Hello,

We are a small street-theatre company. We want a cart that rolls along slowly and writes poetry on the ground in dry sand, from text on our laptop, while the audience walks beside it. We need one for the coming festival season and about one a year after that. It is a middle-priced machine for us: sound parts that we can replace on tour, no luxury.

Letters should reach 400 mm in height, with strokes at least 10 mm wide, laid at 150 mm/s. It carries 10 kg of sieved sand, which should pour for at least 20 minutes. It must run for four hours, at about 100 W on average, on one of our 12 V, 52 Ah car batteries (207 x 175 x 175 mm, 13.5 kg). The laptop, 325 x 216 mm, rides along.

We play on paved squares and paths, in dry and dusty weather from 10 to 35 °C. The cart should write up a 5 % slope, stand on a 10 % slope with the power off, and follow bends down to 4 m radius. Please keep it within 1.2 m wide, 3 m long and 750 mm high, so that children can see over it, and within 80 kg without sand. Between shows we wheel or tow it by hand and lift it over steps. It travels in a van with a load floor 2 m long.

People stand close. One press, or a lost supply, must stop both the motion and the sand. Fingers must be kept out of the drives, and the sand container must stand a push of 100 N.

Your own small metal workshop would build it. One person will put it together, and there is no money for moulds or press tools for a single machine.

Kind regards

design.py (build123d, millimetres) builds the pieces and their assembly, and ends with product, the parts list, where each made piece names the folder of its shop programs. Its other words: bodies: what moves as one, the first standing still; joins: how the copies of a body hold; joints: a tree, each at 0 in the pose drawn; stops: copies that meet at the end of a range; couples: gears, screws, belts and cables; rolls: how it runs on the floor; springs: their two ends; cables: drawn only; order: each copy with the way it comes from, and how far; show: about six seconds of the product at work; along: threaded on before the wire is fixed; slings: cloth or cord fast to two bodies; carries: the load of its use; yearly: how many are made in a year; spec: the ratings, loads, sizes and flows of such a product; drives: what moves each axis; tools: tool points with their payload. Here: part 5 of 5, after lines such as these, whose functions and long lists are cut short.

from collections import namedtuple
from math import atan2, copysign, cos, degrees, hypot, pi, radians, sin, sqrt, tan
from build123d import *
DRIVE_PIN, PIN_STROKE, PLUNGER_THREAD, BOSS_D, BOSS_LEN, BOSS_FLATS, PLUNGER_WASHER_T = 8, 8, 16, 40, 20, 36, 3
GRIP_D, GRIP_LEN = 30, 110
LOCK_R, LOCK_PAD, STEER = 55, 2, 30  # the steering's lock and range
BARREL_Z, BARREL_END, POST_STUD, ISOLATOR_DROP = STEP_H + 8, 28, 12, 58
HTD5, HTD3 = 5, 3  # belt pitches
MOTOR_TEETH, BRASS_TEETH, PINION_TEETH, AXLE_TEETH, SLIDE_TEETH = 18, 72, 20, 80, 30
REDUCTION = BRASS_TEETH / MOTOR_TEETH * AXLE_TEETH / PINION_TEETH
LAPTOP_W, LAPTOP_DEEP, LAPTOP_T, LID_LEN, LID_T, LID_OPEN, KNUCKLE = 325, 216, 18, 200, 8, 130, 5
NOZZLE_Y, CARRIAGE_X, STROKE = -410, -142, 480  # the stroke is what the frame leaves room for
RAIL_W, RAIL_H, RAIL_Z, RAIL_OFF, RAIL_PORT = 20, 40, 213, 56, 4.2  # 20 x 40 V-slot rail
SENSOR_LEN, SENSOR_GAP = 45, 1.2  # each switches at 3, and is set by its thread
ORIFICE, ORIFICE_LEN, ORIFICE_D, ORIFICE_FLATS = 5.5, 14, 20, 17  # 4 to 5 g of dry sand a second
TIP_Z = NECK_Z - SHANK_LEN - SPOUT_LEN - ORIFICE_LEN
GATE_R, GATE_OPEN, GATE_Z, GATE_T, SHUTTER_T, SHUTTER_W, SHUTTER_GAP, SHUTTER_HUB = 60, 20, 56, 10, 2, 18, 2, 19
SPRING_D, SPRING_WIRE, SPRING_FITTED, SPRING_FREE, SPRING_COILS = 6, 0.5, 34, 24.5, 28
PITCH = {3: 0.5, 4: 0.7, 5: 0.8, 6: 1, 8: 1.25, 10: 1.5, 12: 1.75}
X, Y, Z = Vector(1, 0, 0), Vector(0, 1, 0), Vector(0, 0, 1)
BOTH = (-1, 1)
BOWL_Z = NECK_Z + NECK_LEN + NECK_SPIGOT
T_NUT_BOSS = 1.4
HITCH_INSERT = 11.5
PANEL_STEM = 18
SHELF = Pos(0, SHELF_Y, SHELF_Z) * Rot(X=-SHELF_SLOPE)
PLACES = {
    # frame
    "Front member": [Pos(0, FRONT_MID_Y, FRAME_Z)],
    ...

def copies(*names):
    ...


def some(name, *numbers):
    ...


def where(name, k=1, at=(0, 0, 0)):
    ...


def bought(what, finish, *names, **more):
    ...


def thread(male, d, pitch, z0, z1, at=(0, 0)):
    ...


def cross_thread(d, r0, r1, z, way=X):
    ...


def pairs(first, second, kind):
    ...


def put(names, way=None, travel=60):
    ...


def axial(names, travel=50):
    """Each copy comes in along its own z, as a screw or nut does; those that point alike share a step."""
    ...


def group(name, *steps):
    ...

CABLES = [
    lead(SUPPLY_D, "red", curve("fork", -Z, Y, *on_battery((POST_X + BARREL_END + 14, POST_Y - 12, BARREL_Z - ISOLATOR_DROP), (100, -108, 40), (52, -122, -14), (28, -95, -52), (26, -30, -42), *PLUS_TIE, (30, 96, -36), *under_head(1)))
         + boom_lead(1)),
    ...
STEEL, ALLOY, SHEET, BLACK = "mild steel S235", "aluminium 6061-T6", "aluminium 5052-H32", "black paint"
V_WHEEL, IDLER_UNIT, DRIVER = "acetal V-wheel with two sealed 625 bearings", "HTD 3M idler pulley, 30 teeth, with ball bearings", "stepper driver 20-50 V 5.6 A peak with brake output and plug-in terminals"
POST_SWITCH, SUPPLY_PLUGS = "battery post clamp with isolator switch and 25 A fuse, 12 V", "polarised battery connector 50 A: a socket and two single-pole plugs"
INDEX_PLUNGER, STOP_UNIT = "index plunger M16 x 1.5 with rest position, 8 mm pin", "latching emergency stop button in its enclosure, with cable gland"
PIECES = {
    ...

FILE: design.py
    **bought(V_WHEEL, "light grey plastic", "V-wheel", material="acetal (POM)", grams=10),
    **bought(V_WHEEL, "steel", "V-wheel sleeve", material="bearing steel 100Cr6", grams=4),
    **bought("eccentric spacer for V-wheels, 5 mm bore", "stainless steel", "Eccentric", material="stainless steel 303"),
    **bought("M5 T-nut for V-slot rail", "zinc steel", "T-nut", material=STEEL, threads=[thread(False, 5, PITCH[5], T_NUT_BOSS, -3)]),
    **bought("drag chain 20 x 30, R50, with end brackets", "black plastic", "Drag chain", material="PA6", grams=260, flexible=True),  # its hinged links are one flexible piece
    **bought("inductive proximity sensor M8 x 1, 12 V NPN, 3 mm on any metal", "nickel", "Sensor", grams=20, threads=[thread(True, 8, 1, 0, SENSOR_LEN)]),
    **bought("spring anchor M3", "stainless steel", "Spring anchor", material="stainless steel 303", threads=[thread(True, 3, PITCH[3], 0, -5)]),
    **bought("knob with M10 insert", "black plastic", "Hitch knob", grams=18, threads=[thread(False, 10, PITCH[10], 0, HITCH_INSERT)]),
    **bought("sealed lead-acid car battery 12 V 52 Ah, size LB1 with B13 ledges", "black plastic", "Battery", material="PP", grams=13500),
    **bought("battery post clamp", "brass", "Minus clamp", material="brass CC754S", grams=70),
    **bought(POST_SWITCH, "brass", "Plus clamp", material="brass CC754S", grams=70, threads=[{**cross_thread(8, BARREL_END + POST_STUD, BARREL_END, 6, Y), "male": True}]),
    **bought(POST_SWITCH, "black plastic", "Isolator", material="PA6", grams=90, threads=[cross_thread(8, 0, POST_STUD + 2, 0)]),
    **bought(DRIVER, "light grey plastic", "Driver", grams=250),
    **bought(DRIVER, "green plastic", "Driver plug", grams=10),
    **bought("USB CNC motion controller 5 V 1 W", "aluminium", "Controller", grams=160),
    **bought("DC-DC converter 12 V to 36 V 5 A", "aluminium", "Motor converter", grams=520),
    **bought("DC-DC converter 12 V to 19 V 5 A", "aluminium", "Laptop converter", grams=280),
    **bought("relay 12 V 40 A with coil diode", "black plastic", "Relay", grams=40),
    **bought("relay 12 V 10 A with coil diode", "black plastic", "Brake relay", grams=40),
    **bought("blade fuse block with negative bus, 6 ways, 32 V", "black plastic", "Fuse block", grams=80),
    **bought("nylon spacer 6 x 3.2 x 8", "white plastic", "Board pillar", material="PA6"),
    **bought("fan 60 x 25, 12 V 2 W", "black plastic", "Fan", grams=55),
    **bought("60 mm fan guard with filter mat", "black plastic", "Fan filter", grams=12),
    **bought(STOP_UNIT, "yellow plastic", "Stop box", material="PC", grams=130),
    **bought(STOP_UNIT, "red plastic", "Stop button", material="PC", grams=35),
    **bought("panel voltmeter 6-30 V, 22 mm", "black plastic", "Voltmeter", grams=15, threads=[thread(True, 22, 1, 0, -PANEL_STEM)]),
    **bought("terminal body with nut for a 22 mm panel device", "black plastic", "Contact block", grams=25, threads=[thread(False, 22, 1, 0, 12)]),
    **bought(SUPPLY_PLUGS, "dark grey plastic", "Boom socket", material="PC", grams=40),
    **bought(SUPPLY_PLUGS, "red plastic", "Plus plug", material="PC", grams=10),
    **bought(SUPPLY_PLUGS, "black plastic", "Minus plug", material="PC", grams=10),
    **bought("keyed four-pole motor connector 10 A in a surface housing", "white plastic", "Motor plug", material="PC", grams=45),
    **bought("laptop, 14 inch, 19 V 65 W", "black plastic", "Laptop", grams=1600),
    **bought("laptop, 14 inch, 19 V 65 W", "black plastic", "Laptop lid", grams=600),
}

WHEEL_BODIES = {f"V-wheel {k + 1}": [copy] for k, copy in enumerate(copies("V-wheel"))}
BODIES = {
    "frame": copies("Front member"),
    "axle": copies("Rear axle", "Bearing insert", "Insert screw", "Dog key", "Pulley key", "Axle pulley", "Axle pulley screw", "Axle collar", "Dog plate", "Dog screw", "Rear hub sleeve", "Hub washer", "Hub bolt"),
    "near rear wheel": ["Rear wheel-1", "Rear tyre-1", "Pin boss-2", "Plunger washer-2", "Plunger-2"],
    "far rear wheel": ["Rear wheel-2", "Rear tyre-2", "Pin boss-1", "Plunger washer-1", "Plunger-1"],
    "drive pin": ["Drive pin-1"],
    "parking pin": ["Drive pin-2"],
    "countershaft": copies("Countershaft", "Shaft collar", "Shaft key", "Brass pulley", "Pinion") + some("Inner ring", 3, 4) + ["Inner spacer-2", "End cap-3", "End screw-3"],
    "drive rotor": copies("Drive rotor", "Motor key", "Motor pulley", "Motor pulley screw"),
    "carriage": copies("Carriage plate", "V-wheel sleeve", "Wheel spacer", "Eccentric", "Wheel washer", "Clamp block", "Block screw", "Pinch screw", "Belt post", "Post screw", "Belt clamp", "Belt cover", "Belt screw",
                       "Chain bracket", "Bracket screw", "Skid", "Skid pillar", "Skid screw", "Neck", "Neck cup",
                       "Hopper bowl", "Hopper dome", "Filler", "Sieve", "Spout", "Orifice", "Gate bracket", "Gate bracket screw", "Gate motor", "Gate motor screw", "Gate pin", "Gate spring")
    + copies("Wheel bolt")[:8] + copies("Wheel nut")[:8] + ["Sensor-3", "Sensor nut-3", "Spring anchor-2"] + some("Chain screw", 3, 4) + some("Chain nut", 3, 4),
    **WHEEL_BODIES,
    "slide rotor": copies("Slide rotor", "Slide pulley", "Slide pulley screw"),
    "idler": copies("Idler"),
    "shutter": copies("Gate rotor", "Shutter", "Shutter hub", "Shutter screw", "Anchor nut") + ["Spring anchor-1"],
    "hopper lid": copies("Hopper lid"),
    "laptop lid": copies("Laptop lid"),
    "fork": copies("Quadrant", "Fork lug", "Fork post", "Tiller", "Fork leg", "Brace", "Front axle", "Hitch socket", "Hitch plate", "Hitch pin", "Hitch knob", "Front hub sleeve", "Battery tray", "Battery mat", "Battery", "Hold-down",
                   "Hold-down sleeve", "Hold-down bolt", "Hold-down nut", "Minus clamp", "Plus clamp", "Isolator", "Head collar", "Head shim", "Kingpin", "Kingpin washer", "Kingpin nut")
    + some("Inner ring", 1, 2) + some("End cap", 1, 2) + some("End screw", 1, 2) + some("Small plug", 5, 6, 7) + some("Cable tie", 6, 7) + ["Inner spacer-1", "Square plug-5"],
    "near front wheel": ["Front wheel-1", "Front tyre-1"],
    "far front wheel": ["Front wheel-2", "Front tyre-2"],
}

# All welds are TIG, made before coating or polishing
JOINS = [
    *[join for k in (1, 2) for join in (
        ["Front member-1", f"Flare member-{k}", "weld"], [f"Flare member-{k}", f"Return member-{k}", "weld"], [f"Side member-{k}", f"Flare member-{k}", "weld"], [f"Side member-{k}", f"Return member-{k}", "weld"],
        [f"Side member-{k}", "Cross member-1", "weld"], [f"Side member-{k}", "Back member-1", "weld"], [f"Side member-{k}", f"Handle-{k}", "weld"], [f"Cradle-{k}", "Cross member-1", "weld"],
        [f"Cradle-{k}", "Back member-1", "weld"], [f"Shelf post-{k}", "Back member-1", "weld"], [f"Shelf post-{k}", f"Shelf arm-{k}", "weld"], [f"Boom tube-{k}", "Boom flange-1", "weld"],
        [f"Boom gusset-{k}", "Boom flange-1", "weld"], [f"Boom gusset-{k}", f"Boom tube-{k}", "weld"],
        [f"Boom tube-{k}", "Boom tie-1", "weld"], [f"Fork leg-{k}", "Fork lug-1", "weld"], [f"Fork leg-{k}", "Front axle-1", "weld"], [f"Hitch plate-{k}", "Hitch socket-1", "weld"])],
    *[[f"{a}-1", f"{b}-1", "weld"] for a, b in (("Fork lug", "Fork post"), ("Fork post", "Tiller"), ("Tiller", "Quadrant"), ("Tiller", "Hitch socket"), ("Brace", "Hitch socket"), ("Brace", "Front axle"),
                                               ("Quadrant", "Battery tray"), ("Chain tray", "Cross member"), ("Socket pad", "Front member"), ("Neck", "Neck cup"), ("Neck cup", "Hopper bowl"),
                                               ("Neck", "Hopper bowl"), ("Hopper bowl", "Hopper dome"), ("Hopper dome", "Filler"), ("Shutter", "Shutter hub"))],
    *pairs(copies("Frame sleeve"), [*sorted(4 * copies("Side member")), *4 * copies("Front member")], "weld"),
    *pairs(copies("Shelf sleeve"), some("Shelf arm", 1, 1, 2, 2), "weld"),
    *pairs(copies("Boom sleeve"), some("Boom tube", 1, 1, 2, 2), "weld"),
    # Plugs and bushes hold by ribs that fold over; these are drawn as a plain shank a little too large
    *pairs(copies("Round plug"), copies("Handle"), "press"),
    *pairs(copies("Lead bush"), some("Front member", 1, 1), "press"),
    *pairs(copies("Grip"), copies("Handle"), "press"),
    *pairs(copies("Return plug"), copies("Return member"), "press"),
    *pairs(copies("Side plug"), some("Side member", 1, 1, 2, 2), "press"),
    *pairs(copies("Square plug"), some("Back member", 1, 1) + copies("Boom tube", "Tiller"), "press"),
    *pairs(copies("Small plug"), copies("Shelf arm", "Shelf arm", "Fork leg", "Brace"), "press"),
    *pairs(copies("Outer ring"), some("Head block", 1, 1) + some("Bearing housing", 1, 1), "press"),
    *pairs(some("Inner ring", 3, 4), some("Countershaft", 1, 1), "press"),
    *pairs(copies("Gate pin"), some("Gate bracket", 1, 1), "press"),
    *pairs(copies("Buffer"), copies("Stop block"), "glue"),
    *pairs(copies("Minus clamp", "Plus clamp"), some("Battery", 1, 1), "clamp"),
    *pairs(copies("Cable tie"), ["Cross member-1"] * 4 + ["Side plate-2", "Tiller-1", "Hold-down-2"], "glue"),
    *pairs(copies("Guard face", "Guard cheek", "Pan side"), some("Guard rim", 1, 1) + some("Pan rim", 1, 1), "glue"),
    *pairs(copies("Seam seal"), some("Tub", 1, 1), "glue"),
    *pairs(copies("Hub bolt", "End screw"), ["Rear axle-1"] * 2 + ["Front axle-1"] * 2 + ["Countershaft-1"], "glue"),
    *pairs(copies("Insert screw"), some("Bearing insert", 1, 1, 2, 2), "glue"),
    *[[screw, f"{host}-1", "glue"] for name, host in (("Axle pulley screw", "Axle pulley"), ("Motor pulley screw", "Motor pulley"), ("Slide pulley screw", "Slide pulley"), ("Belt screw", "Belt clamp"),
                                                      ("Block screw", "Clamp block"), ("Gate bracket screw", "Gate bracket"), ("Shutter screw", "Shutter hub"), ("Anchor nut", "Spring anchor"),
                                                      ("Spout", "Neck"), ("Dog screw", "Dog plate"), ("Parking screw", "Side plate"), ("Post screw", "Carriage plate"), ("Skid pillar", "Gate bracket"))
      for screw in copies(name)],
    *pairs(copies("Skid screw"), copies("Skid pillar"), "glue"),
    *pairs(copies("Plunger"), copies("Pin boss"), "glue"),
    # Stuck down, clamped or only lying
    ["Battery mat-1", "Battery tray-1", "glue"],
    ["Neck-1", "Clamp block-1", "clamp"],
    ["Axle collar-1", "Rear axle-1", "clamp"],
    ["Sieve-1", "Filler-1", "rests"],
    ["Laptop-1", "Shelf-1", "rests"],
    ["Laptop-1", "Shelf ledge-1", "rests"],
]


def hinge(name, parent, body, copy, k=1, **more):
    """A hinge about the z axis of a copy."""
    return {"name": name, "type": "hinge", "on": parent, "moves": body, "at": where(copy, k), "axis": list(PLACES[copy][k - 1].z_axis.direction), **more}


SLIDE_RANGE = [-STROKE / 2 - CARRIAGE_X, STROKE / 2 - CARRIAGE_X]
JOINTS = [
    hinge("drive", "frame", "axle", "Rear axle"),
    hinge("near rear wheel", "axle", "near rear wheel", "Rear wheel", 1, axis=[1, 0, 0]),
    hinge("far rear wheel", "axle", "far rear wheel", "Rear wheel", 2, after={"drive pin": PIN_STROKE}, holds_by=["Drive pin-1", "Dog plate-1"]),
    {"name": "drive pin", "type": "slide", "on": "far rear wheel", "moves": "drive pin", "at": where("Drive pin"), "axis": [1, 0, 0], "range": [0, PIN_STROKE], "holds_by": ["Plunger-1", "Drive pin-1"]},
    {"name": "parking pin", "type": "slide", "on": "near rear wheel", "moves": "parking pin", "at": where("Drive pin", 2), "axis": [-1, 0, 0], "range": [-PIN_STROKE, 0], "holds_by": ["Plunger-2", "Drive pin-2"]},
    hinge("countershaft", "frame", "countershaft", "Brass pulley", axis=[1, 0, 0]),
    hinge("drive rotor", "frame", "drive rotor", "Drive rotor", axis=[1, 0, 0]),
    {"name": "slide", "type": "slide", "on": "frame", "moves": "carriage", "at": [CARRIAGE_X, NOZZLE_Y, RAIL_Z], "axis": [1, 0, 0], "range": SLIDE_RANGE},
    hinge("slide rotor", "frame", "slide rotor", "Slide pulley"),
    hinge("idler", "frame", "idler", "Idler"),
    *[hinge(name, "carriage", name, "V-wheel", k + 1) for k, name in enumerate(WHEEL_BODIES)],
    hinge("gate", "carriage", "shutter", "Shutter hub", range=[0, GATE_OPEN]),
    hinge("steering", "frame", "fork", "Head block", range=[-STEER, STEER], holds_by=["Lock washer-1", "Quadrant-1"]),  # set by hand to the quadrant's scale, then locked with the lever
    hinge("near front wheel", "fork", "near front wheel", "Front wheel", 1, axis=[1, 0, 0]),
    hinge("far front wheel", "fork", "far front wheel", "Front wheel", 2),
    hinge("laptop lid", "frame", "laptop lid", "Laptop", axis=[1, 0, 0], range=[-LID_OPEN, 0], holds_by=["Laptop-1", "Laptop lid-1"]),
    {"name": "hopper lid", "type": "slide", "on": "carriage", "moves": "hopper lid", "at": where("Hopper lid"), "axis": [0, 0, 1], "range": [0, 30], "loose": True},
]

SHELF_UP = SHELF.z_axis.direction
# The two closed belts are slipped over their pulleys slack and then tensioned, the second after it was hung on the axle
ORDER = [
    group("frame",
          put(["Cross member-1"]), put(["Side member-1"], -X), put(["Side member-2"], X), put(["Back member-1"], -Z), put(copies("Cradle"), Z, 150), put(copies("Return member"), Z),
          put(copies("Flare member"), Z), put(["Front member-1"], Z), put(copies("Handle"), Z, 200), put(copies("Shelf post"), Z), put(copies("Shelf arm"), Z),
          put(["Chain tray-1"], Z), put(["Socket pad-1"], Y),
          put(copies("Frame sleeve")[:4], -X), put(copies("Frame sleeve")[4:8], X), put(copies("Frame sleeve")[8:], -Y), axial(copies("Shelf sleeve"))),
    put(["@frame"]), *axial(some("Cable tie", 1, 2, 3), 60),
    *axial(copies("Grip"), GRIP_LEN + 10),
    *[{"put": [plug], "path": [[-20 * s, 0, 0], [-60 * s, 0, 0], [0, 0, 200]]} for plug, s in zip(copies("Return plug"), BOTH)],
    *axial(copies("Side plug", "Round plug") + some("Square plug", 1, 2) + some("Small plug", 1, 2, 3, 4), 20),
    group("countershaft",
          put(["Bearing housing-1"]), put(["Outer ring-3", "Inner ring-3"], -X, 70), put(["Outer spacer-2"], -X, 70), put(["Inner spacer-2"], -X, 70), put(["Outer ring-4", "Inner ring-4"], -X, 70),
          put(["Countershaft-1"], X, 130)),
    group("drum",
          put(["Deck-1"]), put(["Drive disc-1"], -X), put(["Panel disc-1"], X), axial(copies("Deck screw"), 20),
          put(["@countershaft"], X, 80), axial(copies("Housing screw")), put(copies("Drive motor", "Drive rotor"), X, 60), axial(copies("Drive motor washer")), axial(copies("Drive motor screw")),
          axial(copies("Drive motor nut"), 125),
          put(["Shaft collar-1"], -X, 70), put(["Shaft key-1", "Motor key-1"], Z, 40), put(["Brass pulley-1"], -X), put(["Motor pulley-1"], -X), axial(["Motor pulley screw-1"]),
          {"put": ["First belt-1"], "in_place": "wound"}, put(["Pinion-1"], -X), axial(["End cap-3"]), axial(["End screw-3"]), axial(copies("Guard pillar"), 60),
          put(["Fan-1"], -X), put(["Fan filter-1"], X), axial(copies("Fan screw")), axial(copies("Fan nut"), 15), axial(copies("Voltmeter", "Gland", "Slide gland", "Supply gland")), axial(copies("Contact block"), 20),
          put(copies("Driver", "Controller", "Motor converter", "Laptop converter", "Relay", "Brake relay", "Fuse block", "Board pillar"), Z, 120), axial(copies("Unit screw"), 90), put(copies("Driver plug"), Z),
          put(["Buffer board-1"], Z, 120), axial(copies("Board screw")), put(["Tub-1"], -Z, 130), axial(copies("Shell screw")[6:], 20), put(copies("Seam seal"), Z, 130)),
    put(["@drum"], Z, 300), *axial(copies("Cradle washer"), 130), *axial(copies("Cradle screw"), 130),
    put(["Side plate-1"], -X), put(["Side plate-2"], X), *axial(copies("Side bolt")), *axial(copies("Side nut"), 15),
    group("axle",
          put(["Rear axle-1"]), put(["Pulley key-1"], Z), put(["Axle pulley-1"], -X, 220), axial(["Axle pulley screw-1"]),
          put(["Flange bearing-1", "Bearing insert-1"], -X, 160), put(["Flange bearing-2", "Bearing insert-2"], X, 160), axial(copies("Insert screw"))),
    put(["@axle"], -Z, 130),
    *axial(copies("Bearing bolt")), *axial(copies("Bearing nut"), 20),
    {"put": ["Second belt-1"], "in_place": "wound"},
    group("guard", put(["Guard face-1"]), put(["Guard rim-1"], X), put(["Guard cheek-1"], X)),
    {"put": ["@guard"], "path": [[-1.5, 0, 0], [0, 0, 260]]}, *axial(some("Guard screw", 1, 2), 80), *axial(["Guard screw-3"], 15),
    group("pan", put(["Pan side-1"]), axial(copies("Pan pillar")), axial(copies("Pan nut")), put(["Pan rim-1"], X), put(["Pan side-2"], X)),
    put(["@pan"], -Z, 100), *axial(copies("Pan screw")),
    put(copies("Parking spacer"), -X), put(["Parking plate-1"], -X, 120), *axial(copies("Parking screw")),
    put(["Axle collar-1"], -X, 120), put(["Dog key-1"], Z, 20), put(["Dog plate-1"], X, 120),
    group("parking wheel", put(["Rear wheel-1", "Rear tyre-1", "Rear hub sleeve-1"]), put(["Pin boss-2"], X), put(["Plunger washer-2"], -X), put(["Plunger-2", "Drive pin-2"], -X, 80)),
    put(["@parking wheel"], -X, 120),
    group("driven wheel", put(["Rear wheel-2", "Rear tyre-2", "Rear hub sleeve-2"]), put(["Pin boss-1"], -X), put(["Plunger washer-1"], X), put(["Plunger-1", "Drive pin-1"], X, 80)),
    put(["@driven wheel"], X, 120), *axial(copies("Hub washer")), *axial(copies("Hub bolt")), *axial(["Dog screw-1"], 200),
    *[group(f"carriage side {k + 1}",
            put([f"Carriage plate-{k + 1}"]), *fittings, put(copies("Wheel spacer")[2 * k:2 * k + 2] + copies("Eccentric")[2 * k:2 * k + 2], Y * side),
            *[put([f"V-wheel-{n}", f"V-wheel sleeve-{n}"], Y * side) for n in range(4 * k + 1, 4 * k + 5)], axial(copies("Wheel bolt")[4 * k:4 * k + 4]),
            axial(copies("Wheel washer")[2 * k:2 * k + 2]), axial(copies("Wheel nut")[4 * k:4 * k + 4]))
      for k, (side, fittings) in enumerate(((-1, []), (1, [put(["Chain bracket-1"], Y), axial(copies("Bracket screw"))])))],
    group("gantry",
          put(["Clamp block-1"]), put(["@carriage side 1"], -Y), put(["@carriage side 2"], Y), axial(copies("Block screw")), put(copies("Front rail", "Rear rail"), -X, 420),
          put(copies("Belt post"), -Y), put(["Belt clamp-1"], -Y), axial(copies("Post screw")),
          put(some("T-nut", 1, 2, 5, 6), -X, 130), put(some("T-nut", 3, 4, 7, 8), X, 130), put(copies("Stop block"), Z), put(copies("Sensor plate"), Z), axial(copies("Stop screw")),
          put(["Buffer-1"], X, 10), put(["Buffer-2"], -X, 10), axial(some("Sensor", 1, 2)), axial(some("Sensor nut", 1, 2))),
    put(["@gantry"], -Z, 150), *axial(copies("Rail screw"), 20),
    group("slide motor",
          put(copies("Slide motor", "Slide rotor")), put(["Slide pulley-1"], Z, 30), axial(["Slide pulley screw-1"]), put(["Motor plate-1"], Z), axial(copies("Slide motor washer"), 85), axial(copies("Slide motor screw"), 85)),
    put(["@slide motor"], -Z), put(["Idler plate-1"], -Z), *axial(copies("Mount washer")), *axial(copies("Mount screw", "Motor plate screw")),
    put(["Idler-1", "Idler sleeve-1"], -X), *axial(["Wheel bolt-9"], 40), *axial(["Wheel nut-9"], 15), {"put": ["Slide belt-1"], "in_place": "threaded"}, put(["Belt cover-1"], -Y), *axial(copies("Belt screw")),
    put(["Motor plug-1"], X), *axial(copies("Motor plug screw")), {"put": ["Drag chain-1"], "in_place": "threaded"}, *axial(copies("Chain screw"), 10), *axial(copies("Chain nut"), 10),
    put(["Chain shelf-1"], -Z), *axial(copies("Chain shelf screw"), 20), *axial(copies("Chain shelf nut"), 10),
    put(["Boom socket-1"], Y, 30), *axial(copies("Socket screw"), 25),
    put(["Hood-1"], Z, 130), *axial(copies("Shell screw")[:6] + ["Hood grommet-1"], 12),
    group("hopper", put(["Neck-1"]), put(["Neck cup-1"], Z), put(["Hopper bowl-1"], Z), put(["Hopper dome-1"], Z), put(["Filler-1"], Z)),
    put(["@hopper"], Z, 150), {"put": ["Pinch screw-1"], "path": [[170, 0, 0], [0, 0, 200]]}, put(["Sieve-1"], Z), put(["Hopper lid-1"], Z),
    group("shutter", put(["Shutter hub-1"]), put(["Shutter-1"], -Z)),
    group("gate",
          put(["Gate bracket-1"]), put(copies("Gate motor", "Gate rotor"), Z), axial(copies("Gate motor screw")), put(copies("Gate pin"), -Z), axial(["Spring anchor-2", "Sensor-3"]), axial(["Sensor nut-3"]),
          put(["Spout-1"], Z), axial(["Gate bracket screw-1"]), put(["Orifice-1"], -Z),
          put(["@shutter"], -Z), axial(["Shutter screw-1", "Spring anchor-1"], 6), axial(["Anchor nut-1"], 8), put(["Gate spring-1"], -X, 20),
          axial(copies("Skid pillar")), put(["Skid-1"], -Z), axial(copies("Skid screw"))),
    put(["@gate"], -Z, 20),
    group("boom", put(["Boom flange-1"]), put(copies("Boom tube"), -Y), put(copies("Boom gusset", "Boom tie"), Z), put(some("Boom sleeve", 1, 2), -X), put(some("Boom sleeve", 3, 4), X)),
    put(["@boom"], -Y), *axial(copies("Flange bolt")), {"put": copies("Flange nut", "Lead bush"), "path": [[0, 37, 0], [0, 0, 100]]}, *axial(some("Square plug", 3, 4) + copies("Boom grommet"), 20),
    put(copies("Plus plug", "Minus plug"), -X, 30),
    group("head",
          put(["Head block-1"]), put(["Outer ring-2", "Inner ring-2"], -Z, 70), put(["Outer spacer-1"], -Z, 70), put(["Inner spacer-1"], -Z, 70), put(["Outer ring-1", "Inner ring-1"], -Z, 70),
          put(["Bearing keeper-1"], -Z), axial(copies("Keeper screw")), put(["Head collar-1"], -Z), put(["Head shim-1"], -Z), put(["Head collar-2"], Z)),
    put(["@head"], Z, 80), *axial(copies("Head washer")), *axial(copies("Head bolt"), 120), *axial(copies("Head nut")),
    group("fork",
          put(["Front axle-1"]), put(["Brace-1"], X, 130), put(["Fork leg-1"], -X, 110), put(["Fork leg-2"], X, 110), put(["Fork lug-1"], Z), put(["Fork post-1"], Z), put(["Hitch socket-1"], -Y),
          put(["Hitch plate-1"], -Z), put(["Hitch plate-2"], Z), put(["Tiller-1"], Z), put(["Quadrant-1"], Z), put(["Battery tray-1"], Z)),
    group("plugged fork", put(["@fork"]), axial(["Square plug-5"], 15)),
    put(["@plugged fork"], -Y, 130), put(["Kingpin-1"], Z, 120), *axial(["Kingpin washer-1"], 25), *axial(["Kingpin nut-1"], 25), put(["Lock washer-1"], Y), *axial(["Lock bolt washer-1"]), *axial(["Lock lever-1"]),
    *axial(some("Small plug", 5, 6, 7), 20), put(["Hitch pin-1"], Z, 90), *axial(["Hitch knob-1"]),
    *[put([f"Front wheel-{k + 1}", f"Front tyre-{k + 1}", f"Front hub sleeve-{k + 1}"], X * s, 80) for k, s in enumerate(BOTH)], *axial(some("End cap", 1, 2)), *axial(some("End screw", 1, 2)),
    group("shelf", put(["Shelf-1"]), put(["Shelf ledge-1"], SHELF_UP), axial(copies("Ledge screw")),
          put(copies("Stop box", "Stop button"), SHELF_UP), axial(copies("Stop box screw"), 80), axial(copies("Stop box washer")), axial(copies("Stop box nut"))),
    put(["@shelf"], SHELF_UP), *axial(copies("Shelf bolt")), *axial(copies("Shelf nut"), 15), put(copies("Laptop", "Laptop lid"), Z, 100),
    put(["Battery mat-1"], Z), put(["Battery-1"], Z), put(copies("Hold-down sleeve"), Z, 30), put(copies("Hold-down"), Z, 30), *axial(copies("Hold-down bolt"), 35), *axial(copies("Hold-down nut"), 10), put(copies("Plus clamp", "Isolator"), Z), put(["Minus clamp-1"], Z),
    *axial(some("Cable tie", 5, 6, 7), 15), {"put": ["Cable tie-4"], "path": [[0, 0, 20], [-40, 0, 0], [0, 0, 200]]},
]

SLIDE_TURN = SLIDE_TEETH * HTD3  # mm of slide for a turn of its motor
DRIVE_PEAK, SLIDE_PEAK = 0.9 * 2.8 * REDUCTION, 0.94 * 1900 * 2 * pi / SLIDE_TURN  # N m and N
LETTER_H, LETTER_W = 250, 45  # mm of slide, degrees of axle
product = {
    "name": "Sand-writing cart",
    "yearly": 1,
    "pieces": PIECES,
    "bodies": BODIES,
    "joins": JOINS,
    "joints": JOINTS,
    "stops": [
        *[{"joint": "slide", "at": at, "between": ["Carriage plate-2", buffer]} for at, buffer in zip(SLIDE_RANGE, copies("Buffer"))],
        *[{"joint": "gate", "at": at, "between": ["Shutter-1", pin]} for at, pin in zip((0, GATE_OPEN), copies("Gate pin"))],
        *[{"joint": "steering", "at": s * STEER, "between": ["Quadrant-1", "Lock lever-1"]} for s in BOTH],
        *[{"joint": "drive pin", "at": at, "between": ["Drive pin-1", "Plunger-1"]} for at in (0, PIN_STROKE)],
        *[{"joint": "parking pin", "at": at, "between": ["Drive pin-2", "Plunger-2"]} for at in (-PIN_STROKE, 0)],
    ],
    "couples": [
        {"follows": "countershaft", "drive": "drive", "between": ["Pinion-1", "Axle pulley-1"], "belt": "Second belt-1"},
        {"follows": "drive rotor", "drive": "countershaft", "between": ["Motor pulley-1", "Brass pulley-1"], "belt": "First belt-1"},
        {"follows": "slide rotor", "drive": "slide", "ratio": 360 / SLIDE_TURN, "between": ["Slide pulley-1", "Belt clamp-1"], "belt": "Slide belt-1"},
        {"follows": "idler", "drive": "slide rotor", "between": ["Idler-1", "Slide pulley-1"], "belt": "Slide belt-1"},
        *[{"follows": name, "drive": "slide", "between": [wheel, "Front rail-1" if k < 4 else "Rear rail-1"], "friction": True} for k, (name, (wheel,)) in enumerate(WHEEL_BODIES.items())],
    ],
    # Peak is the motor's holding torque, through its belts and less their loss where it has any; rated is six tenths of it
    "drives": [
        {"joint": "drive", "by": copies("Drive motor", "Drive rotor"), "rated": round(0.6 * DRIVE_PEAK), "peak": round(DRIVE_PEAK), "speed": 48, "brake": True},
        {"joint": "slide", "by": copies("Slide motor", "Slide rotor"), "rated": round(0.6 * SLIDE_PEAK), "peak": round(SLIDE_PEAK), "speed": 150},
        {"joint": "gate", "by": copies("Gate motor", "Gate rotor"), "rated": 0.24, "peak": 0.4, "speed": 200},
    ],
    "tools": [{"on": "Orifice-1", "at": [CARRIAGE_X, NOZZLE_Y, TIP_Z], "payload_kg": 10}],  # the sand lies in the hopper, straight above this point
    "rolls": {"along": [0, -1, 0], "wheels": [["drive", "Rear tyre-1"], ["drive", "Rear tyre-2"], ["near front wheel", "Front tyre-1"], ["far front wheel", "Front tyre-2"]], "driven_by": "drive"},
    "springs": [{"copy": "Gate spring-1", "from": ["shutter", where("Gate spring")], "to": ["carriage", where("Gate spring", at=(0, 0, SPRING_FITTED))]}],
    "slings": [["Drag chain-1", "frame", "carriage"]],  # it rolls between its tray and its shelf, and never comes taut
    "cables": CABLES,
    "order": ORDER,
    "carries": [{"on": ["Hopper bowl-1"], "newtons": 100}],
    "show": [
        {"move": {"gate": GATE_OPEN}, "seconds": 0.2},
        {"move": {"slide": LETTER_H}, "seconds": 2},
        {"move": {"slide": 0, "drive": LETTER_W}, "seconds": 2},
        {"move": {"slide": LETTER_H}, "seconds": 2},
        {"move": {"gate": 0}, "seconds": 0.2},
        {"move": {"slide": LETTER_H / 2, "drive": LETTER_W + 40}, "seconds": 1.1},
    ],
    "spec": {
        "grams": 64500,
        "volts": 12, "watts": 100, "run_hours": 4,
        "flows": [{"of": "sand", "bar": 0, "in": [CARRIAGE_X, NOZZLE_Y, BOWL_Z - 10], "out": [CARRIAGE_X, NOZZLE_Y, TIP_Z - 4], "open": {"gate": GATE_OPEN}, "bore": ORIFICE}],
    },
}
